We've got the lease on a seabed sulphide deposit and one ship to work it from. What we need is a tracked, remotely driven mining cutter that crawls over the deposit, breaks the rock and pumps the cuttings to a stockpile 150 m away. We're building one this year. It has to be cutting in its first season, so no long development. It's a premium machine: lost ship days hurt us far more than its price does.

It works in 2,500 m of water, and goes from a 35 °C deck into water at 2 °C. The ground is hard and uneven, with slopes up to 10 degrees. It should travel at 500 m/h or better. From one stand I want it to clear a strip at least 9 m wide, anywhere from 0.8 m below the ground it stands on to 3.5 m above it, with at least 500 kW at the rock. It mustn't wander while it cuts. Nothing over 50 mm may get into the slurry line, because that jams the hose. Teeth and slurry parts will wear out quickly, so the deck crew has to be able to change them at sea.

The ship sets the rest. The umbilical brings 6.6 kV, 2 MW and optical fibres. The jumper hose to the stockpile has an EN 1092-1 flange, DN 200, PN 10. The lift latch closes round a 250 mm bar. The crane takes 270 t in air, and you should count on the swell doubling the load. The deck slot is 18 m long, 6.6 m wide and 7 m high with the machine ready to lift. The pilot needs to see the cutting face even when the water is full of silt.

---

**A 9 m strip from a 6 m machine**

The strip is wider than the deck slot, so a cutting drum across the front is out: it would need 9 m where 6.6 m is allowed. I put one cutting head on a boom that slews and lifts, and the chassis stands still while the boom sweeps. The head's nose lies about 7.4 m ahead of the slew axis. With 47 degrees of slew each way it clears about 11 m at floor level, and 10.2 m at its lowest, where the boom reaches less far.

The slurry has to get from the boom to the pump across both boom axes. With a large slewing bearing under the boom, the hose would have to turn up through its middle and then forward again. I use an open frame instead, 2,680 high, with stub kingpins above and below and a boom pin at each side. The slew and lift axes cross in its window, and the slurry hose passes close to that crossing, so it mostly bends there, and a slack bend in the body gives the remaining 250 mm.

**What the head asks of the boom**

A hydraulic motor of 1,000 cm³ with a 34:1 planetary reducer turns the head at 44 rpm. 600 kW at 4.6 rad/s is 130 kN·m, at about 240 bar. An electric motor out there loses on bulk: the pump's 450 kW motor is already at least 580 across and weighs 2.5 t without its rotor. The outer teeth run at 0.55 m, so they cut with 130 / 0.55 = 236 kN.

*Slew.* Side force at the middle of the head, 7.0 m out, needs 1.65 MN·m. Two cylinders 280/160 at 350 bar push and pull on levers of 918 mm: (2,155 + 1,451) kN × 0.918 m = 3.3 MN·m in mid-range. Out to 39 degrees they keep 2.2, but at the ends only 1.77 before friction. The last 8 degrees will have to be cut more gently.

*Lift.* Two cylinders 250/160 push with 3,436 kN together. Their lever is shortest with the head down, 1.0 m, which gives 3.4 MN·m. Cutting takes about 1.7, and the boom's weight about 0.6 by my estimate.

*Pivots.* If the slew stalls, the head takes 3.3 / 7.0 = 0.47 MN sideways. The boom pins, with bushes 1.88 m apart, then carry 1.76 MN each. A pin held in one outer cheek would bend with about 250 MPa. A second cheek reaching through the ring's window puts it in double shear and brings that to about 110. All six main pins are 250 in diameter, of chromed 42CrMo4, in greased phosphor bronze. The bushes see 1.76 MN / (250 × 227) = 31 MPa at stall.

**Standing still, and moving**

The tracks alone can't be trusted with the heading. Cutting at full force turns the machine with 236 kN × 9.6 m = 2.3 MN·m about the middle of its tracks. With their brakes on they resist about 3.0 at a friction of 0.5, but only 1.8 at 0.3, on loose cuttings. Two spuds, 3.0 m apart, take the rest and the side force, 0.2 MN each. Each is a 457 tube with a 60 wall, which bends with about 65 MPa and reaches 0.59 m into the ground. A stalled slew would bring about 305 MPa, close to yield, unless the ground gives first.

For travel, 240 t on 10 degrees needs 409 kN, and I allow 15% of the weight, 353 kN, for the tracks' own resistance. Each final drive gives 200 kN·m on a sprocket of 461 pitch radius, so the two pull 867 kN. Their 160 cm³ motors with 250:1 reach that at 350 bar only with 90% efficiency. Ground pressure is about 210 kPa under water, which suits rock and not mud.

**Rock into a 200 mm pipe**

The head is a cast crown with five spiral blades and 30 chisel teeth. Inside it stands a conical grille with round holes of 45 mm, over a hood that feeds the suction duct. The blades pass 10 mm from the grille and sweep oversize off it, which goes round again until it breaks. A torque limiter slips at 140 kN·m. From the duct a pipe of 219 × 12 runs under the boom, and a hose leads on from it to a 450 kW dredge pump on the left flank. The transformer on the right balances most of the pump's weight.

**2,500 m of water**

That is 251 bar. I let the sea into the steel boxes through flood holes and open ends, and fill motors, gearboxes and transformer with oil held slightly above sea pressure. The control boards stay dry, in two pods of 316 tube. At the cap seats, 220 outside and 170 inside, the hoop stress is 125 MPa. Each flank's oil reservoir swings by 200 l. Its three cylinders' rods displace 67 l, and I allow 20 l for oil that shrinks in the dive.

**Making one machine**

With one machine to build, I keep tooling to what five castings need. The frames are S355 plate, flame-cut and welded with preheat. The main pivots' bores sit in turned sleeves that are welded in with 4 mm a side of stock, then bored in line once the frame has finished moving. Crown, hood and grille are sand-cast in 42CrMo4, and housing and duct in cast steel, because their walls curve and change in thickness. Straight pipes and box sections are sawn stock. Cylinders, track chains, rollers, final drives, pump set, power units and valve packs are bought. Structural bolts are class 8.8, since harder ones crack under the anodes' hydrogen.

**Hoses, assembly and service**

Two power units of 700 kW feed four valve packs in the rear racks. The cutter's hoses go over the ring in one high loop between two bulkheads, and on inside the boom. Sensor leads run beside the hoses.

The chassis is welded first. Then come the tracks, the pump, the ring with its kingpins, the spuds, the racks, the boom, and last the cutter, built on the bench. Each tooth is held by one solid dowel, driven out through a cored way. The boom's slurry pipe hangs in bolted bands and should come out downward. The spool at the pump unbolts too.

**Check against the brief**

Three changes below aren't in the model yet: a steeper head with a new boom, in case the buyer refuses the ramp, stronger spud tubes or a lower slew relief pressure, and bolted joints for grille, hood and suction duct. The last two hold up its release, as do the buyer's answers on depth and splinters.

- Strip 9 m: met, 10.2 m at the lowest cut.
- Up to +3.5 m: met, about +4.5 m.
- Down to −0.8 m: missed from one stand on untouched flat ground. The head can swing down to about −1 m, but the duct behind it touches the ground once the crown is some 0.3 m deep. Deeper cuts need a ramp, cut from stands further back. Avoiding that takes a steeper head and a new boom: will the buyer accept the ramp?
- 500 kW at the rock: met, 600 kW rated at the head's shaft. At the slew's ends the side force is marginal.
- 500 m/h: met. 21 deg/s with 11 teeth of 260 gives 600.
- 10 degrees: the pull suffices, 867 against 762 kN. Grip is to be tested.
- Holding its heading: to be tested. A stalled slew is the weak case: before release the spuds need a tube of higher yield, or the slew a lower relief pressure in mid-range.
- 50 mm lumps: met for compact ones and slabs. A flat piece would slip through the diagonal of a square hole, 64 mm, so the holes are round. Their 45 mm leave 5 mm for casting error and wear. That costs some flow, but the 22 holes still have 350 cm² against the pipe's 299. A long piece can slip through endwise, so this is missed for splinters. Does the buyer accept splinters, which no hole stops?
- Depth and temperature: the pods are to be pressure-tested. The reservoirs cover the oil's swing.
- 2 MW: met, with the load shared out. The motors add up to 1.85 MW at the shaft. All at full load they would draw 95 + 2 × 145 = 385 A, and the 2 MVA transformer gives 350. So a limiter in the controller cuts the cutter pumps' stroke at 350 A. Cutting should stay below that: I estimate 780 kW for the head and 350 for slew, lift, jet pump and thruster, which makes 95 + 290 × 1,130 / 1,400 = 329 A.
- Optical fibres: not shown. The model has only the leads from a multiplexer, so the optical link is still to be specified.
- Stockpile at 150 m: flange met. I expect the hose to take 2.5 of the pump's 7 bar, to be tested.
- Deck slot: met, with 16.0 m at the longest boom position, 6.0 m wide and 6.4 m high.
- 270 t: 240 t budgeted, to be weighed. At double load the 250 lift pin, 300 between its rails, bends with about 230 MPa. In S355 that wouldn't be far below yield for so thick a bar. So the pin is of quenched and tempered 42CrMo4, which yields at about 500 MPa in this size, and a bolted keeper holds it instead of welds. It is to be load-tested.
- Sight in silt: a tilting sonar looks down toward the crown from above the ring, with four cameras. The guard of the thruster on the boom hides part of its view, so a second sonar, fixed in a guard on the boom's nose, looks at that part from about 2 m. To be tested.
- Changing wear parts at sea: met for the teeth and the pump's spool. Not shown for the pump's impeller and casing: how the crew opens the pump on deck has to be settled with its maker. The boom's slurry pipe has to get past the lift cylinders, which leave 284 between their heads, and a rear flange of 340 wouldn't pass. So that flange is screwed to a welded collar of 268, and comes off first. The collar then has (284 − 268) / 2 = 8 a side; the way out is to be tested. Missed for grille, hood and suction duct, which are welded in and need cutting out. They must be bolted in; joints that bear the blows are to be worked out.
- Price: not costed. Whether it is ready for the first season is still to be planned.

The cutter shaft's rear bearing is the shortest-lived in the head, at an estimated 4,500 hours.

design.py (build123d, millimetres) builds the pieces and their assembly, and ends with product, the parts list, where each made piece names the folder of its shop programs. Its other words: bodies: what moves as one, the first standing still; joins: how the copies of a body hold; joints: a tree, each at 0 in the pose drawn; holds_by: the pair that keeps a setting, or hand, or load; stops: copies that meet at the end of a range; loops: pins that close a linkage; couples: gears, screws, belts and cables; rolls: how it runs on the floor; cables: drawn only; order: each copy with the way it comes from, and how far; show: about six seconds of the product at work; along: threaded on before the wire is fixed; digs: goes into the ground; in_place: wound, tied or threaded where it sits; yearly: how many are made in a year; spec: the ratings, loads, sizes and flows of such a product; drives: what moves each axis; tools: tool points with their payload; tolerances: datums, sizes and fits that matter, by piece. Part 1 of 7:

FILE: design.py
"""Tracked seafloor mining cutter. The origin lies on the floor under the slew axis, and +x points to the rear."""

import math
from functools import cache
from math import acos, asin, atan2, cos, degrees, hypot, pi, radians, sin, tan

from build123d import *


# Stock plate
T12, T19, T25, T38, T50, T76, T100, T150 = 12.7, 19.05, 25.4, 38.1, 50.8, 76.2, 101.6, 152.4
CLEAR = {3: 3.4, 8: 9, 10: 11, 12: 13.5, 16: 17.5, 20: 22, 24: 25}  # holes for bolts
HEX_HEAD = {12: (18, 7.5), 16: (24, 10), 20: (30, 12.5), 24: (36, 15)}  # ISO 4017: across flats, height
CAP_HEAD = {3: (5.5, 2.5), 8: (13, 6), 10: (16, 8), 24: (36, 19)}  # ISO 4762: diameter, key
WIDTH, TAIL_X = 6000, 8330
EDGE_BREAK = 0.5  # the chamfer that is ground on the torch-cut edges and square-sawn ends of the steelwork before it is painted

# Tracks
TRACK_Y, SHOE_W, TRACK_PITCH, TRACK_LINKS, TOP_LINKS = 2420, 800, 260, 58, 15
PIN_LINE, RAIL, TRACK_BUSH = 135, 55, 80  # chain pins over the floor; running face over the pins
IDLER_X, IDLER_Z = -440, 555
SPROCKET_X, SPROCKET_TEETH = 5704, 11
PITCH_R = TRACK_PITCH / 2 / sin(pi / SPROCKET_TEETH)
SPROCKET_Z = PIN_LINE + PITCH_R
TOP_RUN_X, TOP_RUN_Z = 430, 1265
ROLLERS_X, ROLLER_R = (90, 500, 925, 1385, 1925, 2470, 3015, 3550, 4030, 4490), 120
ROLLER_Z = PIN_LINE + RAIL + ROLLER_R
ROLLER_BOLTS = [(x, y) for x in (-115, 115) for y in (-235, 235)]
CARRIERS_X, CARRIER_R = (560, 2380, 4200), 85
CARRIER_Z = TOP_RUN_Z - RAIL - CARRIER_R
CARRIER_BOLTS = ((-125, 0), (125, 0))
FRAME_HALF, FRAME_BOTTOM, FRAME_FLOOR, FRAME_TOP = 300, 115, 460, 800  # half width inside
FRAME_NOSE, FRAME_SEAM, FRAME_END = -110, 2200, 4970
WINDOW_Z, WINDOW_H, PORT_Z = 275, 185, 600
FRAME_PORTS = ((50, 130, 170, 60), (710, 150, 130, 35), (1620, 170, 230, 80), (2060, 110, 200, 50))  # x, width, height, corner
TENSIONER_BOLTS, TENSIONER_END, TENSIONER_Z = ((280, -110), (280, 110)), 810, 55
TAKE_UP, RECOIL = 100, 120  # how far the idler follows a worn chain forward, and how far it gives
TENSIONER_D, TENSIONER_BORE, TENSIONER_PISTON, TENSIONER_HOSE_Y = 195, 160, 820, 220  # the piston's place behind the axle, with a new chain
IDLER_COVER_Y, IDLER_COVER_END, IDLER_EAR = FRAME_HALF + T76 + 3, -215, (-250, 25, 170, 80)  # the ear's middle from the axle, its length and its height
EAR_SCREWS = [(IDLER_EAR[0] + x, IDLER_EAR[1]) for x in (-35, 35)]
HUB_R, SPROCKET_BOLT_R, SPROCKET_BOLTS, DRIVE_BOLT_R, DRIVE_BOLTS = 305, 345, 2 * SPROCKET_TEETH, 295, 24

# Slewing ring and the six main pivots
PIVOT_Z = 2660
RING_X, RING_Y, RING_Z = 270, 1060, 1340  # half sizes
RING_WINDOW_Y, RING_WINDOW_Z, RING_CORNER_Y, RING_CORNER_Z = 820, 790, 820, 930
RING_INSIDE, HATCH_BOLT_R = 2 * (RING_X - T76), 140
MAIN_PIN, BUSH_D, BUSH_LENGTH, BUSH_FLANGE, SLEEVE_D = 250, 280, RING_Y - RING_WINDOW_Y, 14, 340
GREASE_BORE, GREASE_OUTLET, GREASE_Z = 25, 13, -55
GREASE_GROOVE, GREASE_GROOVES = (6, 3), 10  # width and depth; they lie closer than the boom swings
PIVOT_SEAL, PIVOT_SEALS_Z = (266, 10), (3, 6 - BUSH_LENGTH)  # outside and width; one in each end of a bush
SHIM, END_PLAY = 6.35, 0.15  # a thrust shim is ground to the gap that the weldments leave
GAP = BUSH_FLANGE + SHIM + END_PLAY
BORE_STOCK = 4  # a side, left in each sleeve until its frame is welded and bored in line
BORING_HOLES = ((-155, 0), (155, 0))  # in each sleeve, for the screws that hold it and the boring machine together
MOUSE_HOLE = 60  # relieves an inside corner where three seams meet
WELD_GAP = 0.2  # on the diameter, round what is welded into a hole
FLOOD_D = 18  # lets the sea into a closed section, which 250 bar would crush
SLEEVE_HOLE = SLEEVE_D + WELD_GAP
COVER_D, COVER_BOLT_R, COVER_BOLTS, PIN_BOLT_R, PIN_BOLTS = 460, 198, 12, 75, 6
BOOM_COVER_BOLTS, BOOM_PIN_BOLT_R, BOOM_PIN_BOLTS = 24, 95, 12
INNER_CHEEK_R, INNER_GAP, BOOM_PIN_L, FORK_WEB_U = 210, 10, 495, 640  # the boom's second pair of cheeks, inside the ring
SLEW_RANGE, LIFT_RANGE, SONAR_RANGE = (-47, 47), (-14, 24), (-40, 15)

# Cylinders: bore, rod, outside, barrel length, closed length, stroke
SLEW_CYLINDER = (280, 160, 350, 2180, 2440, 1330)
LIFT_CYLINDER = (250, 160, 300, 2100, 2340, 810)
PISTON_L, GLAND_L = 160, 180
EYE_PIN, EYE_R, EYE_W, LUG_R, KEEPER_R = 140, 150, 140, 165, 100
LUG_GAP = EYE_W / 2 + 2
SLEW_Z, SLEW_BASE, SLEW_EYE = 2830, (3370, 260), (430, 850)
LIFT_Y, LIFT_BASE_X, LIFT_BASE_Z, LIFT_EYE_U = 300, -500, 1600, 3140
LIFT_REACH = -LIFT_BASE_X - RING_X

# Chassis
BEAMS_X, BEAM_W, BEAM_END, BEAM_STEP = (1220, 3450), 500, 2990, 1140
BEAM_BOTTOM, BEAM_TOP = FRAME_TOP + T50, PIVOT_Z - RING_Z - GAP
BEAM_BOLTS = [(x, y) for x in (-305, 305) for y in range(-300, 301, 100)]
BODY_FRONT, BODY_REAR, BODY_Y, ROOF_Z = 1150, BEAMS_X[1] + BEAM_W / 2, 1194, PIVOT_Z + RING_Z + GAP
BODY_X = (BODY_FRONT + BODY_REAR) / 2
BODY_INNER_Y = BODY_Y - T150
MID_DECK_Z, SHELF_Z, BRACKET_Z = 3200, 3050, 3600
DECK_FRONT, DECK_Y, DECK_BOTTOM, DECK_Z = BEAMS_X[0] - BEAM_W / 2, 2000, 1500, 1780
DECK_TOP, DECK_PITCH, DECK_SEAM = DECK_Z + T76, 1360, 6250
DECK_END = BODY_REAR + 3 * DECK_PITCH
DECKS_X = [BODY_REAR + (k + 0.5) * DECK_PITCH for k in range(3)]
KEEL_Y, KEEL, JOISTS_X = 600, 400, (4400, 5500, 6600, DECK_END - 125)
TRUSS_Z, TRUSS_H, TRUSS_L, TRUSS_POST_X, BRACE_X = 3300, 450, 3000, 6300, (4300, 5800)
LIFT_RAIL_Y, LIFT_PIN, LIFT_PIN_X, LIFT_PIN_Z, LATCH_WELL = 150, 250, 2630, 4210, 900
LIFT_KEEPERS = ((-165, 0), (165, 0))  # the keeper's bolts in the rail, from the lift pin's axis
ARM_Y, ARM_FRONT, ARM_W, ARM_H = 1815, 720, 270, 280
GUARD_W, GUARD_H, GUARD_L = 400, 340, 380
SONAR_X, SONAR_Z, SONAR_Y = 160, 4600, 270
PEDESTAL_H, BULKHEAD_X, BULKHEAD_Y, BULKHEAD_FOOT, BULKHEAD_H = 380, 1270, 760, 215, 150
PORT_BLOCK, PORT_SPREAD = 160, 1.9  # half a port face; the cutter's hoses fan out to 167 apart for ISO 6162-2 DN 51 flanges
LUG_TOP = ROOF_Z + T150 + T100
HEAD_LUG_R, HEAD_DOUBLER_R, HEAD_DOUBLER_X, HEAD_RIB_Y, HEAD_RIB = 420, 400, 60, 45, 40  # the ribs' inner faces, and how far they stand out
EARTH_STUD = (200, -680)  # on the termination box's seat
ANODES = [(x, y) for x in DECKS_X for y in (-210, 210)]

# Towers and spuds
TOWER_X, TOWER_L, TOWER_W, TOWER_TOP, TOWER_RUNG, POST = 1900, 855, 634, 6310, 4900, 100
SPUD_X, SPUD_Y, SPUD_D, SPUD_BOTTOM, SPUD_TOP = 2190, BODY_Y + TOWER_W / 2, 457, 950, 4590  # the head clears the tower by 50 fore and aft, and leans 20 at most
RAM_X, RAM_D, RAM_BOTTOM, SPUD_RANGE = 385, 250, 1000, (-1200, 800)  # behind the spud
RAM_BOLTS = [(RAM_X + x, y) for x in (-105, 105) for y in (-168, 168)]
TRUNNION_D, TRUNNION_Z, SPUD_LUG_R, ROD_EYE_H, ROD_EYE_W = 90, SHELF_Z + 85, 130, 135, 120
SPUD_PLAY, SPUD_ROOM = 9, 24  # in the guides, for a tube up to 1% over; in deck and shelf
TOWER_CLAMPS_Z = (3700, 4080)
GUIDE_L, GUIDE_W, GUIDE_BOLTS = 600, TOWER_W - 1, [(x, y) for x in (-200, 200) for y in (-245, 245)]
POSTS = [(TOWER_X - SPUD_X + x, y) for x in (POST / 2, TOWER_L - POST / 2) for y in ((POST - TOWER_W) / 2, (TOWER_W - POST) / 2)]

# Dredge pump and pipes
PUMP_Y, PUMP_Z, MOTOR_X, BRACKET_X, CASING_X, SUCTION_X = 2160, 2500, 480, 2080, 2480, 2962
CRADLE_X, CRADLE_L, CRADLE_W, CRADLE_H = 600, 2350, 720, 120
CRADLE_TOP = DECK_TOP + CRADLE_H + T50
CRADLE_BOLTS = [(x, y) for x in (1000, 1650, 2280) for y in (-310, 310)]
PIPE_D, PIPE_WALL, ELBOW_R = 219, 12, 305  # 8 inch pipe, long-radius elbows to ASME B16.9
FLANGE_D, FLANGE_BOLT_R, FLANGE_BOLTS = 340, 147.5, 8  # EN 1092-1, DN 200, PN 10
HOSE_END_T, HOSE_END_L = 30, 230
GASKET, SPOOL_Y, HOSE_SADDLE_X = 3, 1600, 1500
PIPE_COLLAR_D, COLLAR_SCREW_R, COLLAR_SCREWS = 268, 122, 12  # on the rear end of the boom's slurry pipe
PIPE_BORE, ELBOW_X = PIPE_D - 2 * PIPE_WALL, SUCTION_X + GASKET + T38
JET_D, JET_WALL, JET_Y, JET_W, JET_START, JET_JOINT = 140, 10, 200, 475, 2040, 4090
JET_PUMP_BOLTS = ((-440, -115), (-440, 115))
JET_SLEEVE_U, JET_SLEEVE_L, JET_SLEEVE_D, JET_CLAMP_W, JET_GAP = 5380, 150, 168, 30, 6

# Racks
RACK_X, RACK_Y, RACK_L, RACK_W, RACK_SHELF, RACK_TOP = 4100, 1675, 3000, 950, 2500, 3150
RACK_FLOOR, RACK_ROOF = DECK_TOP + T38, RACK_TOP + T19
RACK_POSTS_X = (RACK_X + POST / 2, 4950, RACK_X + RACK_L - POST / 2)
RACK_BOLT_X, RACK_BOLTS_Y = -140, (-330, 180)  # from the middle of each deck plate
HPU_X, HPU_Y, HPU_BOLTS = 4350, -100, [(x, y) for x in (250, 1450) for y in (-225, 225)]
COMPENSATOR_Y, COMPENSATOR_FOOT = 275, 120
UPPER_COMPENSATORS_X, LOWER_COMPENSATORS_X = (4400, 4720, 5750, 6400, 6800), (6400, 6800)
VALVE_PACKS_X, VALVE_PACK_Y, VALVE_PACK_FOOT = (5480, 6480), -90, 400
MAIN_COMPENSATOR_X, MAIN_COMPENSATOR_Y, MAIN_COMPENSATOR_FOOT = 5900, 300, 1040
TAIL_UNITS_X, TAIL_SEAT_Z = 7460, DECK_TOP + T38  # reservoirs and coolers, behind the racks
RESERVOIR_Y, RESERVOIR_R, RESERVOIR_H, COOLER_Y, COOLER_H = RACK_Y + HPU_Y, 270, 1250, 850, 1100
TAIL_UNIT_BOLTS = [(x, y) for x in (-250, 250) for y in (-250, 250)]
BEACONS_X, BEACON_Y, BEACON_FOOT = (6150, 6900), 90, 60
HANDRAIL = ((5000, 0, 0), (5000, 0, 330), (6950, 0, 330), (6950, 0, 0))
POD_X, POD_Y, POD_D, POD_BORE, POD_L, POD_CLAMP = 5450, -220, 220, 170, 320, 100
CAP_FLANGE, CAP_SPIGOT, CAP_GROOVE, CAP_BOLT_R, CAP_BOLTS = 30, 25, (9, 15, 162), 97, 6  # groove for an O-ring 162 x 5
BOARD_L, BOARD_W, BOARD_T, STANDOFF = 110, 96, 1.6, 20
BOARD_HOLES = [(x, y) for x in (-50, 50) for y in (-43, 43)]
BOARD_PLUGS = {"J1": (-42, 22), "J2": (4, -35), "J3": (43, 30), "J4": (-8, 40)}  # pin 1 of supply, coils, sensors and link

# Boom: u runs along it from the lift pin, w is up
BOOM_ANGLE, FLANGE_U, NOSE_W, CRANK = 10.5, 5490, 30, 12.5
FORK_Y, FORK_R, CREASE_U, ROOT_W = RING_Y + GAP + T150, 310, 400, 440
TAPER = 9.8  # of each side, in plan
CHORD_W, CHORD_H, CHORD_SET, BOOM_W, ROOT_L = 200, 260, 10, 390, 560
ROOT_WALL_U, COLLAR_U, NOSE_U = 1000, 3420, 3900
NOSE_TOP, NOSE_BOTTOM = 335, -255
SLURRY_W, SLURRY_KNEE, SLURRY_TOP, SLURRY_END = -505, 3350, (2100, -80), 1300
SLURRY_RISE = degrees(atan2(SLURRY_TOP[1] - SLURRY_W, SLURRY_KNEE - SLURRY_TOP[0]))
HANGERS_U, ROOT_HANGER_U, WEAR_BAND_U, BAND_BOLT_Y, BAND_EAR, BAND_GAP = (4370, 5100), 1700, 3860, 152, 33, 3
NOSE_PADS = ((4150, 300), (4560, 290), (4150, -270))  # along the side, height
BOOM_COMPENSATOR = (4480, -195)  # inside the nose
BOOM_SONAR = (5150, -115)  # on top of the nose
THRUSTER_U, THRUSTER_Y, THRUSTER_W, THRUSTER_R = 3080, -110, 830, 285
THRUSTER_BOLTS = [(x, y) for x in (-110, 110) for y in (-90, 90)]
BOOM_BULKHEAD = (1900, -460)
HOSE_GUARD = [(2490, y, w) for y, w in ((480, 0), (480, 330), (-240, 330), (-240, 0))]
ARCH_U, ARCH_R, ARCH_LEG, ARCH_WIDTH, ARCH_NOTCH = 3050, 400, 360, 420, (230, 300, 40)  # the notch in each foot: height, width, corner

# Cutter: s runs along its axis from the flange
FLANGE_T = T50 - 0.4  # what is left of the plate once its back is ground
HOUSING_L, HOUSING_R, HOUSING_WALL = 1400, (290, 224), (52, 42)
HOUSING_BOLT_R, HOUSING_BOLTS, REDUCER_BOLT_R, REDUCER_BOLTS = 316, 40, 238, 28  # every tenth place on the housing takes a dowel
HOUSING_WINDOWS = ((540, 50, 200, 95), (760, 8, 120, 120), (760, -38, 190, 70), (500, -36, 190, 70), (1240, 10, 110, 150))  # s, angle, length, width
# s, height, width, depth, fullness (2 is an ellipse), and how far the section wraps round the housing
DUCT_ROWS = ((FLANGE_T, -548, 221, 219, 2, 0), (480, -435, 262, 215, 2.2, 0.2), (920, -358, 335, 180, 3, 0.6), (HOUSING_L - T50, -298, 374, 146, 4, 1))
DUCT_BORES = ((FLANGE_T, -548, PIPE_BORE, PIPE_BORE, 2, 0), (480, -435, 230, 183, 2.2, 0.2), (920, -354, 295, 140, 3, 0.6), (HOUSING_L - T50, -290, 322, 102, 4, 1))  # nowhere less than the pipe's area
WINDOW_RIM, JET_GUARD, JET_WEB_ANGLE = (18, 10), (130, 65, 10, 440), 67.5  # width and height; width, depth, wall and length
JET_NOZZLE = ((JET_Y, 445, FLANGE_T), (JET_Y, 445, 260), (110, 320, 600), (85, 275, 1150), (85, 275, HOUSING_L - T50))
MARKER_D, MARKER_L, MARKER_S = 40, 115, 1230
SHAFT_D, SHAFT_S, SHAFT_L = 200, 1020, 950
BEARING_D, BEARING_B, BEARING_RACE, BEARINGS_S = 310, 70, 270, (1290, 1593, 1663)  # 32040 X: one at the rear, a tandem pair at the front
SEAT_D, SEAT_BORE = SHAFT_D + 0.03, BEARING_D - 0.04  # bearing seats m5 and N7
CARTRIDGE_D, CARTRIDGE_BORE, CARTRIDGE_S, CARTRIDGE_L = 350, 286, 1255, 495
SEAL_D, SEAL_OUTSIDE, SEAL_B = 240, 280, 20
SPIGOT_D, SPIGOT_S, SPIGOT_RING_S = SEAT_BORE - 0.1, 1285, 1272  # the reducer's nose in the cartridge
SHOULDER_D, COLLAR_L, FLANGE_DOWEL = 230, 25, (25, 80)
SHOULDER_S = BEARINGS_S[0] - COLLAR_L
SEAL_GUARD_L, GUARD_SPIGOT, GUARD_RING, GUARD_SCREW_R, GUARD_SCREWS = 50, 16, -8, 165, 12
DOWEL_OVER, REAM = 0.015, 0.03  # the middle of m6; a dowel's hole is reamed that much under, or over where it slides
CORD, CORD_DEPTH, CORD_WIDTH = 5, 4, 6.5  # O-rings, squeezed by a fifth
SPLINE_MODULE, SPLINE_TEETH, SPLINE_PLAY, SPLINES_S = 2.5, 78, 0.15, ((SHAFT_S, 1170), (1815, SHAFT_S + SHAFT_L))  # involute, 20 degrees
SPLINE_ROOT, SPLINE_BORE = SHAFT_D - 4.5 * SPLINE_MODULE, SHAFT_D - 4 * SPLINE_MODULE
RELIEF_D, RELIEF_L, RELIEF_R = 188, 24, 9.525  # the hob runs out into these
RELIEFS_S = (SPLINES_S[0][1], SPLINES_S[1][0] - RELIEF_L)
CROWN_S, CROWN_L, CROWN_HUB_D, CROWN_HUB_S, NOSE_BOLT_R = 1410, 620, 300, 1790, 60
HUB_LAP, HUB_RING_S, NOSE_CAP_D, NOSE_RING_S = 18, 1781, 250, 10  # the hub reaches over the sleeve and its O-ring, and takes the cap in a recess
BLADES, CROWN_PHASE, STAGGER = 5, -16, (0, 0.5, 0, 0.5, 0.25)  # each blade's teeth are set back by that part of their pitch
SHANK, SHANK_PLAY, TOOTH_W, TOOTH_L = (52, 80, 85), 0.2, 62, 100
LOCK_PIN, LOCK_DEPTH = (16, 100), 42
DRIFT_WAY, DRIFT_WAYS_L = 30, (150, 150, 150, 180, 290, 345)  # row by row, the way that the pin leaves by, cored through into the open
HOLDER, HOLDER_HEEL, TOOTH_LEAD = (80, 116, 105), 25, 66
HOLDER_BOSS, SEAT_GAP = (90, 60, 170, 88), 6  # the boss: width, its ends under the socket's mouth, and its lip under the holder; a weld fills the gap beside each holder
CROWN_R, CROWN_DOME, CROWN_RING, CROWN_NOSE = 412, 215, (432, 68), (200, 470)  # the dome's centre; radius and width of the back ring; radius and height of the nose's inner face
CROWN_STOCK = 6  # a side, cast into the hub's seat and bored out
CROWN_STUD_R, CROWN_STUD_PHASE = 405, 48  # one hole in each span of the back ring, for the studs that hold it down while it is bored
GAP_TWIST, BLADE_GAP = 62, ((-290, CROWN_RING[1], 10), (10, CROWN_RING[1], 30), (62, 235, 500), (185, 455, 15), (5, 455, 50), (-170, 235, 900))
BLADE_FLUTE, FLUTE_ENDS = 35, ((320, 21, 180), (285, 44, 340))  # its radius; radius, angle and height of its ends. It cores out the heaviest part of a blade
TOOTH_ROWS = ((146, 406, -2, 3), (250, 398, 6, -4), (358, 368, 19, -24), (455, 314, 35, -42), (534, 256, 52, -57))  # height, radius, twist, lean
NOSE_TOOTH = (590, 246, 88, -90, -38)  # height, radius, twist, lean; toed in to its path, so that the rock meets the shank's strong side
HOOD_CONE, HOOD_INSIDE, HOOD_ANGLE = ((356, 50), (246, 270)), 179, 104  # the grille's foot and top, in radius and height over the back plate
HOOD_SIDE, HOOD_WALL, HOOD_SEAT = 25, 14, 240  # its side walls and its inner wall, which the grille's top lies on at that height
HOOD_SLOPE = degrees(atan2(HOOD_CONE[0][0] - HOOD_CONE[1][0], HOOD_CONE[1][1] - HOOD_CONE[0][1]))
MESH, GRILLE_BAR, GRILLE_T, GRILLE_ROWS, WIPER_GAP = 45, 18, 36, (8, 7, 7), 10  # the blades pass the grille at that gap


# ---------------------------------------------------------------- sketch helpers

def outline(*corners, mode=Mode.ADD):
    """A closed outline. A third number rounds that corner."""
    face = Face(Wire.make_polygon([c[:2] for c in corners]))
    for x, y, radius in (c for c in corners if len(c) == 3):
        face = face.fillet_2d(radius, [face.vertices().sort_by_distance((x, y, 0))[0]])
    add(face if face.normal_at().Z > 0 else -face, mode=mode)


def panel(x0, x1, y0, y1, radius=0):
    outline(*[(x, y, radius) if radius else (x, y) for x, y in ((x0, y0), (x1, y0), (x1, y1), (x0, y1))])


def holes(d, spots):
    with Locations(*spots):
        Circle(d / 2, mode=Mode.SUBTRACT)


def window(x, y, width, height, radius):
    with Locations((x, y)):
        RectangleRounded(width, height, radius, mode=Mode.SUBTRACT)


def box_section(width, height, wall):
    corner = min(1.5 * wall, 60)
    RectangleRounded(width, height, corner)
    RectangleRounded(width - 2 * wall, height - 2 * wall, corner - wall, mode=Mode.SUBTRACT)


def ring(outer, inner):
    Circle(outer / 2)
    Circle(inner / 2, mode=Mode.SUBTRACT)


def circle_of(radius, count, start=0):
    return [(radius * cos(radians(start + 360 * k / count)), radius * sin(radians(start + 360 * k / count))) for k in range(count)]


def moved(spots, x, y):
    return [(x + a, y + b) for a, b in spots]


def feet(xs, y, half):
    """The two bolts of each unit in a row."""
    return [(x + d, y) for x in xs for d in (-half, half)]


def drum(radius, z0, z1, x=0, y=0, mode=Mode.ADD):
    with Locations((x, y, (z0 + z1) / 2)):
        Cylinder(radius, z1 - z0, mode=mode)


def drum_x(radius, x0, x1, y=0, z=0, mode=Mode.ADD):
    with Locations(((x0 + x1) / 2, y, z)):
        Cylinder(radius, x1 - x0, rotation=(0, 90, 0), mode=mode)


def drum_y(radius, y0, y1, x=0, z=0, mode=Mode.ADD):
    with Locations((x, (y0 + y1) / 2, z)):
        Cylinder(radius, abs(y1 - y0), rotation=(90, 0, 0), mode=mode)


def block(x0, x1, y0, y1, z0, z1, mode=Mode.ADD):
    with Locations(((x0 + x1) / 2, (y0 + y1) / 2, (z0 + z1) / 2)):
        Box(abs(x1 - x0), abs(y1 - y0), z1 - z0, mode=mode)


def drilled(d, depth, z, spots):
    """Holes that go down from the height z."""
    with Locations(*[(x, y, z - depth / 2) for x, y in spots]):
        Cylinder(d / 2, depth, mode=Mode.SUBTRACT)


def mitre(z, angle, keep):
    """Cuts a length of stock through its axis at z; the cut rises toward +y."""
    split(bisect_by=Plane((0, 0, z), z_dir=(0, -sin(radians(angle)), cos(radians(angle)))), keep=keep)


def flood_holes(height, wall, *spots):
    """Through the +y wall of a box section."""
    with Locations(*[Location((0, (height - wall) / 2, z), (90, 0, 0)) for z in spots]):
        Cylinder(FLOOD_D / 2, wall + 2, mode=Mode.SUBTRACT)


def spline_flanks(root, tip, thicker):
    """Foot, pitch point and tip of each flank, counterclockwise."""
    pitch = SPLINE_MODULE * SPLINE_TEETH
    base = pitch * cos(radians(20))

    def spot(d, k, way):
        involute = [tan(acos(base / at)) - acos(base / at) for at in (pitch, d)]
        angle = 2 * pi * k / SPLINE_TEETH + way * ((pi * SPLINE_MODULE / 2 + thicker) / pitch + involute[0] - involute[1])
        return d / 2 * cos(angle), d / 2 * sin(angle)

    return [[spot(d, k, way) for d in (tip, pitch, root)[::way]] for k in range(SPLINE_TEETH) for way in (-1, 1)]


def spline(flanks, mode=Mode.ADD):
    arcs = [Edge.make_three_point_arc(*flank) for flank in flanks]
    lands = [Edge.make_line(a[2], b[0]) for a, b in zip(flanks, flanks[1:] + flanks[:1])]
    add(Face(Wire([edge for pair in zip(arcs, lands) for edge in pair])), mode=mode)


def socket_flanks():
    """The inner spline of the crown's hub and of the reducer."""
    return spline_flanks(SPLINE_BORE - 0.5, SHAFT_D + 1.5, SPLINE_PLAY)


def grease_grooves():
    """Corners of the broach that grooves a main bush."""
    half, depth = GREASE_GROOVE[0] / 2, GREASE_GROOVE[1]
    groove = ((MAIN_PIN / 2 - 2, -half), (MAIN_PIN / 2 + depth, -half), (MAIN_PIN / 2 + depth, half), (MAIN_PIN / 2 - 2, half))
    return [tuple(Vector(corner).rotate(Axis.Z, 360 * (k + 0.5) / GREASE_GROOVES))[:2] for k in range(GREASE_GROOVES) for corner in groove]


def o_ring(bore):
    with BuildPart() as part:
        Torus((bore + CORD) / 2, CORD / 2)
    return part.part


def dowel(d, length):
    with BuildPart() as part:
        drum((d + DOWEL_OVER) / 2, -length, 0)
        chamfer(part.edges().filter_by(GeomType.CIRCLE), 2)
    return part.part


def hex_bolt(d, length):
    with BuildPart() as part:
        with BuildSketch():
            RegularPolygon(HEX_HEAD[d][0] / 2, 6, major_radius=False)
        extrude(amount=HEX_HEAD[d][1])
        drum(d / 2, -length, 0)
    return part.part


def cap_screw(d, length):
    with BuildPart() as part:
        drum(CAP_HEAD[d][0] / 2, 0, d)
        drum(d / 2, -length, 0)
        with BuildSketch(Plane.XY.offset(d)):
            RegularPolygon(CAP_HEAD[d][1] / 2, 6, major_radius=False)
        extrude(amount=-0.55 * d, mode=Mode.SUBTRACT)
    return part.part


def duct_section(s, height, width, depth, fullness, wrap, mode=Mode.ADD):
    """A section of the suction duct, from round to a kidney that lies round the housing."""
    spots = []
    for x, y in circle_of(1, 24, 15):
        x, y = (half * math.copysign(abs(round(v, 9)) ** (2 / fullness), v) for half, v in ((width / 2, x), (depth / 2, y)))
        radius = -height / wrap if wrap else None
        spots.append(((radius - y) * sin(x / radius), height + radius - (radius - y) * cos(x / radius)) if wrap else (x, height + y))
    add(Face(Wire([Edge.make_three_point_arc(spots[k], spots[k + 1], spots[(k + 2) % 24]) for k in range(0, 24, 2)])), mode=mode)


def holder_outline(gap=0, above=0):
    """A tooth holder from the side, with its heel cut off. Its seat touches its foot and its underside, and leaves the gap elsewhere."""
    half, length, heel = HOLDER[1] / 2, HOLDER[2], HOLDER_HEEL - gap
    outline((-half, above), (-half, heel - length), (heel - half, -length), (half + 2 * gap, -length), (half + 2 * gap, above))


def cone_radius(height, proud=0):
    """Of the cone that the grille's face lies on, at a height over the back plate; proud is measured square to that face."""
    return HOOD_CONE[0][0] - (height - HOOD_CONE[0][1]) * tan(radians(HOOD_SLOPE)) + proud / cos(radians(HOOD_SLOPE))


def grille_row(row):
    """The height of a row of the grille's holes, and the angle from hole to hole."""
    pitch = MESH + GRILLE_BAR
    height = HOOD_CONE[0][1] + (row + 0.85) * pitch * cos(radians(HOOD_SLOPE))
    return height, degrees(pitch / cone_radius(height))


def sleeve(bore, length, stock, screw=8):
    """Bored and ground in line with the others of its axis, once the whole frame is welded."""
    with BuildPart() as part:
        with BuildSketch():
            ring(SLEEVE_D, bore - 2 * stock)
        extrude(amount=length)
        chamfer(part.edges().filter_by(GeomType.CIRCLE).group_by(SortBy.RADIUS)[0], 1 + stock)
        drilled(CLEAR[screw], length, length, BORING_HOLES)
    return part.part


def main_pin(length, bolts):
    with BuildPart() as part:
        drum(MAIN_PIN / 2, GAP + T150 - length, GAP + T150)
        chamfer(part.edges().sort_by(Axis.Z)[0], 4)
        chamfer(part.edges().sort_by(Axis.Z)[-1], 1)
        drilled(20, 48, GAP + T150, bolts)
        drum(GREASE_BORE / 2, GREASE_Z - 10, GAP + T150, mode=Mode.SUBTRACT)
        drum_x(GREASE_OUTLET / 2, 0, MAIN_PIN / 2, z=GREASE_Z, mode=Mode.SUBTRACT)
    return part.part


def pipe_hanger(top, half, pipe):
    """Reaches down from the height top to the slurry pipe, and takes the two bolts of a band."""
    with BuildPart() as part:
        with BuildSketch():
            outline((-half, top), (-BAND_BOLT_Y - 23, pipe + BAND_GAP), (BAND_BOLT_Y + 23, pipe + BAND_GAP), (half, top))
            holes(PIPE_D, [(0, pipe)])
        extrude(amount=T38)
        for way in (-1, 1):
            drum_y(8, pipe, pipe + 36, way * BAND_BOLT_Y, T38 / 2, mode=Mode.SUBTRACT)
    return part.part


def cylinder_barrel(bore, rod, outside, length, closed, stroke):
    """Rear pin along z at the origin, rod toward +x, load-holding valve on the +y side."""
    with BuildPart() as part:
        drum_x(outside / 2, 185, length)
        drum_x(outside / 2 + 8, length - 140, length - 20)
        drum(EYE_R, -EYE_W / 2, EYE_W / 2)
        block(0, 190, -100, 100, -EYE_W / 2, EYE_W / 2)
        block(220, 400, outside / 2 - 25, outside / 2 + 55, -60, 60)
        drum_x(bore / 2, length - stroke - PISTON_L - GLAND_L, length - GLAND_L, mode=Mode.SUBTRACT)
        drum_x(rod / 2 + 0.1, length - GLAND_L, length, mode=Mode.SUBTRACT)
        drum(EYE_PIN / 2 + 0.05, -EYE_W, EYE_W, mode=Mode.SUBTRACT)
    return part.part


def cylinder_rod(bore, rod, outside, length, closed, stroke):
    """Eye along z at the origin, piston toward -x."""
    piston = length - stroke - PISTON_L - GLAND_L - closed
    with BuildPart() as part:
        drum_x(bore / 2 - 0.2, piston, piston + PISTON_L)
        drum_x(rod / 2, piston + 100, -172)
        block(-175, 0, -85, 85, -EYE_W / 2, EYE_W / 2)
        drum(EYE_R, -EYE_W / 2, EYE_W / 2)
        drum(EYE_PIN / 2 + 0.05, -EYE_W, EYE_W, mode=Mode.SUBTRACT)
    return part.part


GREASE_NIPPLE_D = 10  # thread, major diameter
GREASE_NIPPLE_DEEP = 5.5  # length of the thread
GREASE_NIPPLE_AF = 11  # hexagon, across flats
GREASE_NIPPLE_BODY = 3  # height of the hexagon
GREASE_NIPPLE_ANGLE = 0  # the head's lean from the thread's axis
GREASE_NIPPLE_Z = 3  # height at which the head's axis leaves the thread's
GREASE_NIPPLE_OUT = 0  # along the head's axis to its foot
GREASE_NIPPLE_HEAD = 6.5  # diameter of the head's bead, which the coupler grips


def make_grease_nipple_nipple():
    lean = math.radians(GREASE_NIPPLE_ANGLE)
    along = (math.sin(lean), 0, math.cos(lean))
    with BuildPart() as nipple:
        Cylinder(GREASE_NIPPLE_D / 2, GREASE_NIPPLE_DEEP, align=(Align.CENTER, Align.CENTER, Align.MAX))
        chamfer(nipple.edges().group_by(Axis.Z)[0], 0.6)
        with BuildSketch():
            RegularPolygon(GREASE_NIPPLE_AF / 2, 6, major_radius=False, rotation=30)  # a flat faces +x
        extrude(amount=GREASE_NIPPLE_BODY)
        with BuildSketch(Plane(origin=(0, 0, GREASE_NIPPLE_Z), x_dir=(along[2], 0, -along[0]), z_dir=(0, -1, 0))):  # half the head
            f = GREASE_NIPPLE_OUT
            Polygon((0, 0), (3, 0), (3, f), (2.45, f + 1.4), (2.45, f + 2.8), (GREASE_NIPPLE_HEAD / 2, f + 3.8), (GREASE_NIPPLE_HEAD / 2, f + 4.9), (1.6, f + 7.5), (0, f + 7.5), align=None)
        revolve(axis=Axis((0, 0, GREASE_NIPPLE_Z), along))
        with Locations(Plane(origin=(0, 0, GREASE_NIPPLE_Z), x_dir=(along[2], 0, -along[0]), z_dir=along).offset(GREASE_NIPPLE_OUT + 7.5)):
            Cylinder(1, 1, mode=Mode.SUBTRACT)
            with Locations((0, 0, -0.9)):
                Sphere(0.9)  # the ball that closes it
        with Locations((0, 0, -GREASE_NIPPLE_DEEP)):
            Cylinder(1.25, GREASE_NIPPLE_DEEP + GREASE_NIPPLE_Z, align=(Align.CENTER, Align.CENTER, Align.MIN), mode=Mode.SUBTRACT)
    return nipple.part


# ---------------------------------------------------------------- places

FLIP = Rot(180, 0, 0)


def side(y, t):
    """For a plate drawn in x and z, which lies from y to y + t."""
    return Pos(0, y + t, 0) * Plane.XZ.location


def sides(y, t):
    return [side(-y - t, t), side(y, t)]


def cross(x, y=0, z=0):
    """For a plate drawn in y and z, or a length of stock that runs along +x."""
    return Pos(x, y, z) * Plane.YZ.location


def crosses(x, t):
    return [Pos(x + t, 0, 0) * Rot(0, 0, 180) * Plane.YZ.location, cross(x)]


def flats(z, t):
    return [Pos(0, 0, z + t) * FLIP, Pos(0, 0, z)]


def across(x, y, z):
    """For a length of stock that runs along +y."""
    return Pos(x, y, z) * Plane.ZX.location


def each(frames, places):
    return [frame * place for frame in frames for place in places]


def on(spots, z, turn=Location()):
    return [Pos(x, y, z) * turn for x, y in spots]


def flanks(y, spots, z, x=0):
    """The same spots on the left and the right flank, counted outward from y."""
    return [Pos(x + a, way * (y + b), z) for way in (-1, 1) for a, b in spots]


def aimed(base, eye, pin):
    """The places of a cylinder's barrel and rod."""
    return [Plane(at, x_dir=Vector(eye) - Vector(base), z_dir=pin).location for at in (base, eye)]


TRACKS = flanks(TRACK_Y, [(0, 0)], 0)
IDLERS = each(TRACKS, [Pos(IDLER_X, 0, IDLER_Z)])
DRIVES = [Pos(SPROCKET_X, way * TRACK_Y, SPROCKET_Z) * Rot(-90 * way, 0, 0) for way in (-1, 1)]
SPUDS = flanks(SPUD_Y, [(SPUD_X, 0)], 0)
RACKS = flanks(RACK_Y, [(0, 0)], 0)
PUMP = Pos(0, -PUMP_Y, PUMP_Z)
PUMP_OUTLET = Pos(CASING_X + 400, 440, -290) * Rot(0, 0, -25) * Rot(-90, 0, 0)  # on the pump; z points along the hose
PODS = [at * Plane.YZ.location for at in flanks(RACK_Y, [(POD_X, POD_Y)], RACK_ROOF + POD_D / 2 + 25)]
CAPS = each(PODS, [Pos(0, 0, -POD_L / 2), Pos(0, 0, POD_L / 2) * FLIP])
CAMERAS = [*flanks(ARM_Y - 30, [(ARM_FRONT + GUARD_L / 2, 0)], SHELF_Z + ARM_H), *[Pos(RACK_X + 600, way * (RACK_Y + 200), RACK_ROOF + PEDESTAL_H) * Rot(0, 0, -90 * way) for way in (-1, 1)]]
RING = Pos(0, 0, PIVOT_Z)
RING_CORNERS = [RING * Plane((0, y * (RING_Y + RING_CORNER_Y) / 2, z * (RING_Z + RING_CORNER_Z) / 2), x_dir=(1, 0, 0), z_dir=(0, y * (RING_CORNER_Z - RING_Z), z * (RING_CORNER_Y - RING_Y))).location
                for y in (-1, 1) for z in (-1, 1)]  # z points into the ring
BOOM = RING * Rot(0, -BOOM_ANGLE, 0) * Rot(0, 0, 180)  # x is u, y points to the left flank, z is w
GIRDERS = [BOOM * Pos(CREASE_U, way * FORK_Y, 0) * Rot(0, 0, -way * TAPER) for way in (1, -1)]
CUTTER = BOOM * Pos(FLANGE_U, 0, NOSE_W) * Rot(0, CRANK, 0) * Plane.YZ.location  # z is s, y is up
CROWN = CUTTER * Pos(0, 0, CROWN_S) * Rot(0, 0, CROWN_PHASE)
THRUSTER = BOOM * Pos(THRUSTER_U, THRUSTER_Y, THRUSTER_W)
KINGPINS = [RING * Pos(0, 0, -RING_Z) * FLIP, RING * Pos(0, 0, -RING_WINDOW_Z), RING * Pos(0, 0, RING_WINDOW_Z) * FLIP, RING * Pos(0, 0, RING_Z)]  # z points away from the ring
BOOM_PINS = [BOOM * Pos(0, way * RING_Y, 0) * Rot(-90 * way, 0, 0) for way in (1, -1)]
BOOM_COVER_HOLES = circle_of(COVER_BOLT_R, BOOM_COVER_BOLTS) + circle_of(BOOM_PIN_BOLT_R, BOOM_PIN_BOLTS)
BULKHEADS = [Pos(BULKHEAD_X, BULKHEAD_Y, ROOF_Z + PEDESTAL_H + T25), BOOM * Pos(*BOOM_BULKHEAD, BOOM_W) * Rot(0, 0, 90)]
HOSE_ENDS = [across(ELBOW_X + ELBOW_R, T38 - SPOOL_Y, PUMP_Z), BOOM * cross(SLURRY_END - T38, 0, SLURRY_TOP[1]) * FLIP, PUMP * PUMP_OUTLET, Pos(TRUSS_POST_X, 0, TRUSS_Z + TRUSS_H) * FLIP]  # z points along the hose
SLEW_RAMS = [aimed((SLEW_BASE[0], way * SLEW_BASE[1], SLEW_Z), (SLEW_EYE[0], way * SLEW_EYE[1], SLEW_Z), (0, 0, -way)) for way in (-1, 1)]
LIFT_RAMS = [aimed((LIFT_BASE_X, way * LIFT_Y, LIFT_BASE_Z), (BOOM * Pos(LIFT_EYE_U, -way * LIFT_Y, 0)).position, (0, 1, 0)) for way in (-1, 1)]
SLEW_BASES = flanks(SLEW_BASE[1], [(SLEW_BASE[0], 0)], SLEW_Z)  # forks: z along the pin, x toward the lugs' root
SLEW_EYES = [Pos(SLEW_EYE[0], way * SLEW_EYE[1], SLEW_Z) for way in (-1, 1)]
LIFT_BASES = [Pos(LIFT_BASE_X, way * LIFT_Y, LIFT_BASE_Z) * Rot(-90 * way, 0, 0) for way in (-1, 1)]
LIFT_EYES = [BOOM * Pos(LIFT_EYE_U, way * LIFT_Y, 0) * Rot(-90 * way, 0, 0) for way in (1, -1)]
SPUD_EYES = [at * Pos(RAM_X, 0, SPUD_TOP + T100 + ROD_EYE_H) * Rot(-90 * way, 0, 0) for at, way in zip(SPUDS, (-1, 1))]
BANDS = [BOOM * cross(u + (T38 - T50) / 2, 0, w) for u, w in (*[(u, SLURRY_W) for u in HANGERS_U], (ROOT_HANGER_U, SLURRY_TOP[1]))]
BAND_BOLTS = [Pos(way * BAND_BOLT_Y, -BAND_EAR, T50 / 2) * Rot(90, 0, 0) for way in (-1, 1)]
NOSE_COMPENSATOR = BOOM * Pos(*BOOM_COMPENSATOR, NOSE_BOTTOM + T25)
NOSE_SONAR = BOOM * Pos(*BOOM_SONAR, NOSE_TOP) * Rot(0, 0, 180)  # x points back along the boom
LIFT_PIN_END = Pos(LIFT_PIN_X, -LIFT_RAIL_Y - T150, LIFT_PIN_Z) * Rot(90, 0, 0)  # z points out of the left rail
SEAL_GUARD = CUTTER * Pos(0, 0, CARTRIDGE_S + CARTRIDGE_L)
HOOD_EDGE = Plane(Rot(0, 0, -90 - HOOD_ANGLE / 2) * Plane.XZ.location)  # hood and grille are turned from here, across the bottom
JET_RUN = Plane(JET_NOZZLE[2], x_dir=Vector(*JET_NOZZLE[2][:2]).cross(Vector(JET_NOZZLE[2]) - Vector(JET_NOZZLE[3])), z_dir=Vector(JET_NOZZLE[3]) - Vector(JET_NOZZLE[2])).location  # y points to the housing
FORK_LUGS = [Pos(0, 0, -LUG_GAP - T76), Pos(0, 0, LUG_GAP)]
FORK_PIN = [Pos(0, 0, LUG_GAP + T76)]
KEEPERS, PIN_END_BOLTS = ((0, -KEEPER_R), (0, KEEPER_R)), ((-40, 0), (40, 0))
TOOLING_HOLES = [(x, y) for x in (-85, 85) for y in (-60, 60)]  # hold a lug on the mill's plate


def girders(depth, t):
    """For a plate in each side of the boom, that far under the side's face."""
    return [GIRDERS[0] * side(-depth - t, t), GIRDERS[1] * side(depth, t)]


def along_side(u, depth):
    """How far along the boom's side the station u lies, at that depth."""
    return (u - CREASE_U + depth * sin(radians(TAPER))) / cos(radians(TAPER))


def half_width(u, depth=0):
    return FORK_Y - (u - CREASE_U) * tan(radians(TAPER)) - depth / cos(radians(TAPER))


def flange_u(w):
    """Where the back of the cranked flange lies at the height w."""
    return FLANGE_U + (w - NOSE_W) * tan(radians(CRANK)) - T50 / cos(radians(CRANK))


def tooth_seats():
    """The mouth of each tooth's socket; z points along the tooth. Five teeth follow the edge of each blade, and one stands ahead of the nose."""
    lead = Pos(TOOTH_LEAD, -TOOTH_LEAD, 0) * Rot(0, 0, -45) * Rot(0, 90, 0)
    seats = []
    for k, back in enumerate(STAGGER):
        steps = [[b - a for a, b in zip(*TOOTH_ROWS[max(n - 1, 0):][:2])] for n in range(len(TOOTH_ROWS))]
        rows = [(*[v - back * by for v, by in zip(row, step)], 0) for row, step in zip(TOOTH_ROWS, steps)]
        seats += [Rot(0, 0, 360 * k / BLADES + twist) * Pos(radius, 0, height) * Rot(0, lean, 0) * Rot(toe, 0, 0) * lead for height, radius, twist, lean, toe in (*rows, NOSE_TOOTH)]
    return seats


def lock_seats():
    """The outer end of each tooth's lock pin; z points out of the holder."""
    return each(tooth_seats(), [Pos(0, LOCK_PIN[1] / 2, -LOCK_DEPTH) * Rot(-90, 0, 0)])


@cache
def chain_pins():
    """The track's pins in x and z: along the top run, round the sprocket, along the floor and round the idler."""
    top = [Vector(TOP_RUN_X + k * TRACK_PITCH, TOP_RUN_Z) for k in range(TOP_LINKS + 1)]
    sprocket, idler, idler_r = Vector(SPROCKET_X, SPROCKET_Z), Vector(IDLER_X, IDLER_Z), IDLER_Z - PIN_LINE

    def tangent(point, centre, radius, way):
        d = point - centre
        return centre + Vector(radius, 0).rotate(Axis.Z, degrees(atan2(d.Y, d.X) + way * acos(radius / d.length)))

    meets, leaves = tangent(top[-1], sprocket, PITCH_R, -1), tangent(top[0], idler, idler_r, 1)
    rear, front = Vector(SPROCKET_X, PIN_LINE), Vector(IDLER_X, PIN_LINE)
    path = Wire([Edge.make_line(top[-1], meets), Edge.make_three_point_arc(meets, sprocket + Vector(PITCH_R, 0), rear), Edge.make_line(rear, front),
                 Edge.make_three_point_arc(front, idler - Vector(idler_r, 0), leaves), Edge.make_line(leaves, top[0])])
    pins, run = top, 0
    while len(pins) < TRACK_LINKS:
        run += TRACK_PITCH
        for _ in range(3):
            run += TRACK_PITCH - (path @ (run / path.length) - pins[-1]).length
        pins.append(path @ (run / path.length))
    return pins


def on_rails(pitch_radius):
    """The radius of a tread that the rails lie on, where the chain's pins run at pitch_radius."""
    return pitch_radius * cos(asin(TRACK_PITCH / 2 / pitch_radius)) - RAIL - 0.03


def sprocket_places():
    """Each sprocket, turned so that its gaps take the chain's bushes."""
    pin = max(chain_pins(), key=lambda p: p.X)
    angle = degrees(atan2(pin.Y - SPROCKET_Z, pin.X - SPROCKET_X))
    return [DRIVES[0] * Rot(0, 0, angle), DRIVES[1] * Rot(0, 0, -angle)]


def jet_lobe(bore):
    """The port for jet water, on both plates of the cutter's flange."""
    jet = JET_NOZZLE[0][:2]
    with Locations(jet):
        Circle(120)
    outline((40, 250), (280, 190), (jet[0] + 118, jet[1] - 18), (jet[0] - 116, jet[1] + 24))
    holes(bore, [jet])


def housing_bolts():
    return [spot for k, spot in enumerate(circle_of(HOUSING_BOLT_R, HOUSING_BOLTS, 45)) if k % 10]


def duct_bolts():
    return moved(circle_of(144, 6, 180)[:4], 0, DUCT_ROWS[0][1])


def housing_dowels():
    return circle_of(HOUSING_BOLT_R, HOUSING_BOLTS, 45)[::10]


def flange_bolts():
    return circle_of(FLANGE_BOLT_R, FLANGE_BOLTS, 180 / FLANGE_BOLTS)


# ---------------------------------------------------------------- tracks


def make_track_side_front():
    # Front half of a track frame's side, with a window at each roller.
    with BuildPart() as part:
        with BuildSketch():
            panel(FRAME_NOSE, FRAME_SEAM, FRAME_BOTTOM, FRAME_TOP)
            for x in ROLLERS_X[:5]:
                window(x, WINDOW_Z, 240 if x < 100 else 330 if x < 1000 else 400, WINDOW_H, 25)
            for x, width, height, corner in FRAME_PORTS:
                window(x, PORT_Z, width, height, corner)
        extrude(amount=T76)
    return part.part


def make_track_side_rear():
    with BuildPart() as part:
        with BuildSketch():
            panel(FRAME_SEAM, FRAME_END, FRAME_BOTTOM, FRAME_TOP)
            for x in ROLLERS_X[5:]:
                window(x, WINDOW_Z, 400 if x < 4000 else 350, WINDOW_H, 25)
        extrude(amount=T76)
    return part.part


def make_track_floor_front():
    # Carries the rollers and the tensioner
    with BuildPart() as part:
        with BuildSketch():
            panel(FRAME_NOSE + 42, FRAME_SEAM, -FRAME_HALF, FRAME_HALF)
            holes(24, [spot for x in ROLLERS_X[:5] for spot in moved(ROLLER_BOLTS, x, 0)])
            holes(CLEAR[24], TENSIONER_BOLTS)
            window(FRAME_NOSE, 0, 2 * (RECOIL + 70), 290, 40)  # the idler recoils into it
        extrude(amount=T50)
    return part.part


def make_track_floor_rear():
    with BuildPart() as part:
        with BuildSketch():
            panel(FRAME_SEAM, FRAME_END, -FRAME_HALF, FRAME_HALF)
            holes(24, [spot for x in ROLLERS_X[5:] for spot in moved(ROLLER_BOLTS, x, 0)])
        extrude(amount=T50)
    return part.part


def make_tensioner_wall():
    # Takes the chain's pull from the idler, 870 kN when reversing
    with BuildPart() as part:
        with BuildSketch():
            panel(-FRAME_HALF, FRAME_HALF, FRAME_FLOOR + T50, FRAME_TOP - T76)
            holes(50, feet([0], IDLER_Z + TENSIONER_Z, TENSIONER_HOSE_Y))
        extrude(amount=T76)
    return part.part


def make_track_top_front():
    with BuildPart() as part:
        with BuildSketch():
            panel(FRAME_NOSE + RECOIL + 25, FRAME_SEAM - 200, -FRAME_HALF, FRAME_HALF)
            holes(24, moved(CARRIER_BOLTS, CARRIERS_X[0], 0))
            window(200, 0, 200, 340, 50)
        extrude(amount=T76)
    return part.part


def make_track_top_rear():
    with BuildPart() as part:
        with BuildSketch():
            panel(FRAME_SEAM - 200, FRAME_END, -FRAME_HALF, FRAME_HALF)
            holes(24, [spot for x in CARRIERS_X[1:] for spot in moved(CARRIER_BOLTS, x, 0)])
        extrude(amount=T76)
    return part.part

def make_idler_guard():
    # Carries the idler's slides. Its nose stays 30 clear of the shoes at full recoil, and the yoke's ear runs in its notch
    x, z, length, height = IDLER_EAR
    with BuildPart() as part:
        with BuildSketch():
            outline((FRAME_NOSE, 150), (FRAME_NOSE, FRAME_TOP), (-680, FRAME_TOP, 40), (-745, 640), (-745, 500, 60), (-510, 170, 60))
            window(IDLER_X + x, IDLER_Z + z, length + 2 * (RECOIL + 20), height + 12, 20)
        extrude(amount=T76)
    return part.part


def make_idler_cover():
    # Travels with the idler, so that it always shuts the side of the chain's bend. The heads of its screws lie in its slot.
    with BuildPart() as part:
        with BuildSketch():
            outline((IDLER_COVER_END, 160), (IDLER_COVER_END, FRAME_TOP), (-810, FRAME_TOP, 40), (-885, 520, 60), (-670, 175, 60))
            holes(50, [(-720, 735), (-640, 735)])
            window(IDLER_X + IDLER_EAR[0], IDLER_Z + IDLER_EAR[1], 120, 46, 20)
        extrude(amount=T25)
    return part.part


def make_idler_cover_pad():
    # Welded behind the cover's slot
    with BuildPart() as part:
        with BuildSketch():
            with Locations(IDLER_EAR[:2]):
                RectangleRounded(*IDLER_EAR[2:], 10)
            holes(CLEAR[24], EAR_SCREWS)
        extrude(amount=T38)
    return part.part


def make_idler_slide():
    # The idler's blocks run between two of these
    with BuildPart() as part:
        with BuildSketch():
            panel(IDLER_X - 140 - TAKE_UP, FRAME_NOSE, FRAME_HALF - 100, FRAME_HALF)
        extrude(amount=T50)
    return part.part


def make_drive_plate():
    # Carries the final drive on the inner side
    with BuildPart() as part:
        with BuildSketch():
            outline((FRAME_END, FRAME_BOTTOM + 60), (SPROCKET_X, SPROCKET_Z - 380), (SPROCKET_X, SPROCKET_Z + 380), (FRAME_END, FRAME_TOP))
            with Locations((SPROCKET_X, SPROCKET_Z)):
                Circle(380)
            holes(462, [(SPROCKET_X, SPROCKET_Z)])
            holes(CLEAR[24], moved(circle_of(DRIVE_BOLT_R, DRIVE_BOLTS), SPROCKET_X, SPROCKET_Z))
        extrude(amount=T150)
    return part.part


def make_drive_doubler():
    # Leads the drive plate's bending into the frame
    with BuildPart() as part:
        with BuildSketch():
            outline((FRAME_END, WINDOW_Z + 110), (FRAME_END, FRAME_TOP), (FRAME_END - 700, FRAME_TOP - 60, 60), (FRAME_END - 700, FRAME_FLOOR - 20, 60))
        extrude(amount=T76)
    return part.part


def make_sprocket_guard():
    with BuildPart() as part:
        with BuildSketch():
            outline((FRAME_END, 380), (FRAME_END + 90, 380), (5280, 900, 50), (FRAME_END, 940, 30))
            holes(50, [(5140, 820)])
        extrude(amount=T76)
    return part.part


def make_rock_guard():
    with BuildPart() as part:
        with BuildSketch():
            panel(0, 2330, FRAME_BOTTOM, WINDOW_Z - WINDOW_H / 2 - 15, 20)
        extrude(amount=T38)
    return part.part


def make_nose_port_ring():
    with BuildPart() as part:
        with BuildSketch():
            RectangleRounded(FRAME_PORTS[0][1] + 120, FRAME_PORTS[0][2] + 120, FRAME_PORTS[0][3] + 60)
            window(0, 0, *FRAME_PORTS[0][1:])
        extrude(amount=T25)
    return part.part


def make_tensioner_port_ring():
    with BuildPart() as part:
        with BuildSketch():
            RectangleRounded(FRAME_PORTS[1][1] + 140, FRAME_PORTS[1][2] + 140, FRAME_PORTS[1][3] + 50)
            window(0, 0, *FRAME_PORTS[1][1:])
        extrude(amount=T25)
    return part.part


def make_hand_hole_ring():
    with BuildPart() as part:
        with BuildSketch():
            RectangleRounded(FRAME_PORTS[2][1] + 110, FRAME_PORTS[2][2] + 110, FRAME_PORTS[2][3] + 55)
            window(0, 0, *FRAME_PORTS[2][1:])
        extrude(amount=T25)
    return part.part


def make_beam_pad():
    # Drilled and tapped through the beam's sole, once both weldments stand aligned on each other.
    with BuildPart() as part:
        with BuildSketch():
            RectangleRounded(720, 2 * FRAME_HALF + 100, 30)
            holes(24, BEAM_BOLTS)
        extrude(amount=T50)
    return part.part


def make_idler_yoke():
    # Shaft, slide blocks with an ear for each cover, and yoke, with the tensioner's rod and piston
    x, z, length, height = IDLER_EAR
    with BuildPart() as part:
        drum_y(60, -290, 290)
        for way in (-1, 1):
            block(-130, 130, way * 170, way * (FRAME_HALF - 1), -85, 85)
            block(120, 480, way * 170, way * 270, -30, 80)
            block(x, -120, way * 230, way * (FRAME_HALF - 1), z - height / 2, z + height / 2)
            block(x - length / 2, x + length / 2, way * 230, way * (IDLER_COVER_Y - T38), z - height / 2, z + height / 2)
            for spot in EAR_SCREWS:
                drum_y(12, way * (IDLER_COVER_Y - T38 - 45), way * IDLER_COVER_Y, *spot, mode=Mode.SUBTRACT)
        block(400, 480, -200, 200, -30, 140)
        drum_x(50, 470, TENSIONER_PISTON + 10, z=TENSIONER_Z)
        drum_x(TENSIONER_BORE / 2 - 0.2, TENSIONER_PISTON, TENSIONER_PISTON + 60, z=TENSIONER_Z)
    return part.part


def make_tensioner():
    # Oil at 60 bar pushes the idler into the chain with 120 kN, so that the top run sags by 30 however the chain wears. A check valve holds it there,
    # and a relief valve lets it give at 480 bar, 965 kN, when a stone gets into the chain
    with BuildPart() as part:
        foot = FRAME_FLOOR + T50 - IDLER_Z
        drum_x(TENSIONER_D / 2, 490 + RECOIL, TENSIONER_END - IDLER_X, z=TENSIONER_Z)
        block(660, 780, -140, 140, foot, 60)
        drum_x(50.1, 490 + RECOIL, TENSIONER_PISTON, z=TENSIONER_Z, mode=Mode.SUBTRACT)
        drum_x(TENSIONER_BORE / 2, TENSIONER_PISTON - TAKE_UP, TENSIONER_PISTON + 60 + RECOIL, z=TENSIONER_Z, mode=Mode.SUBTRACT)
        drilled(24, 50, foot + 50, moved(TENSIONER_BOLTS, -IDLER_X, 0))
    return part.part
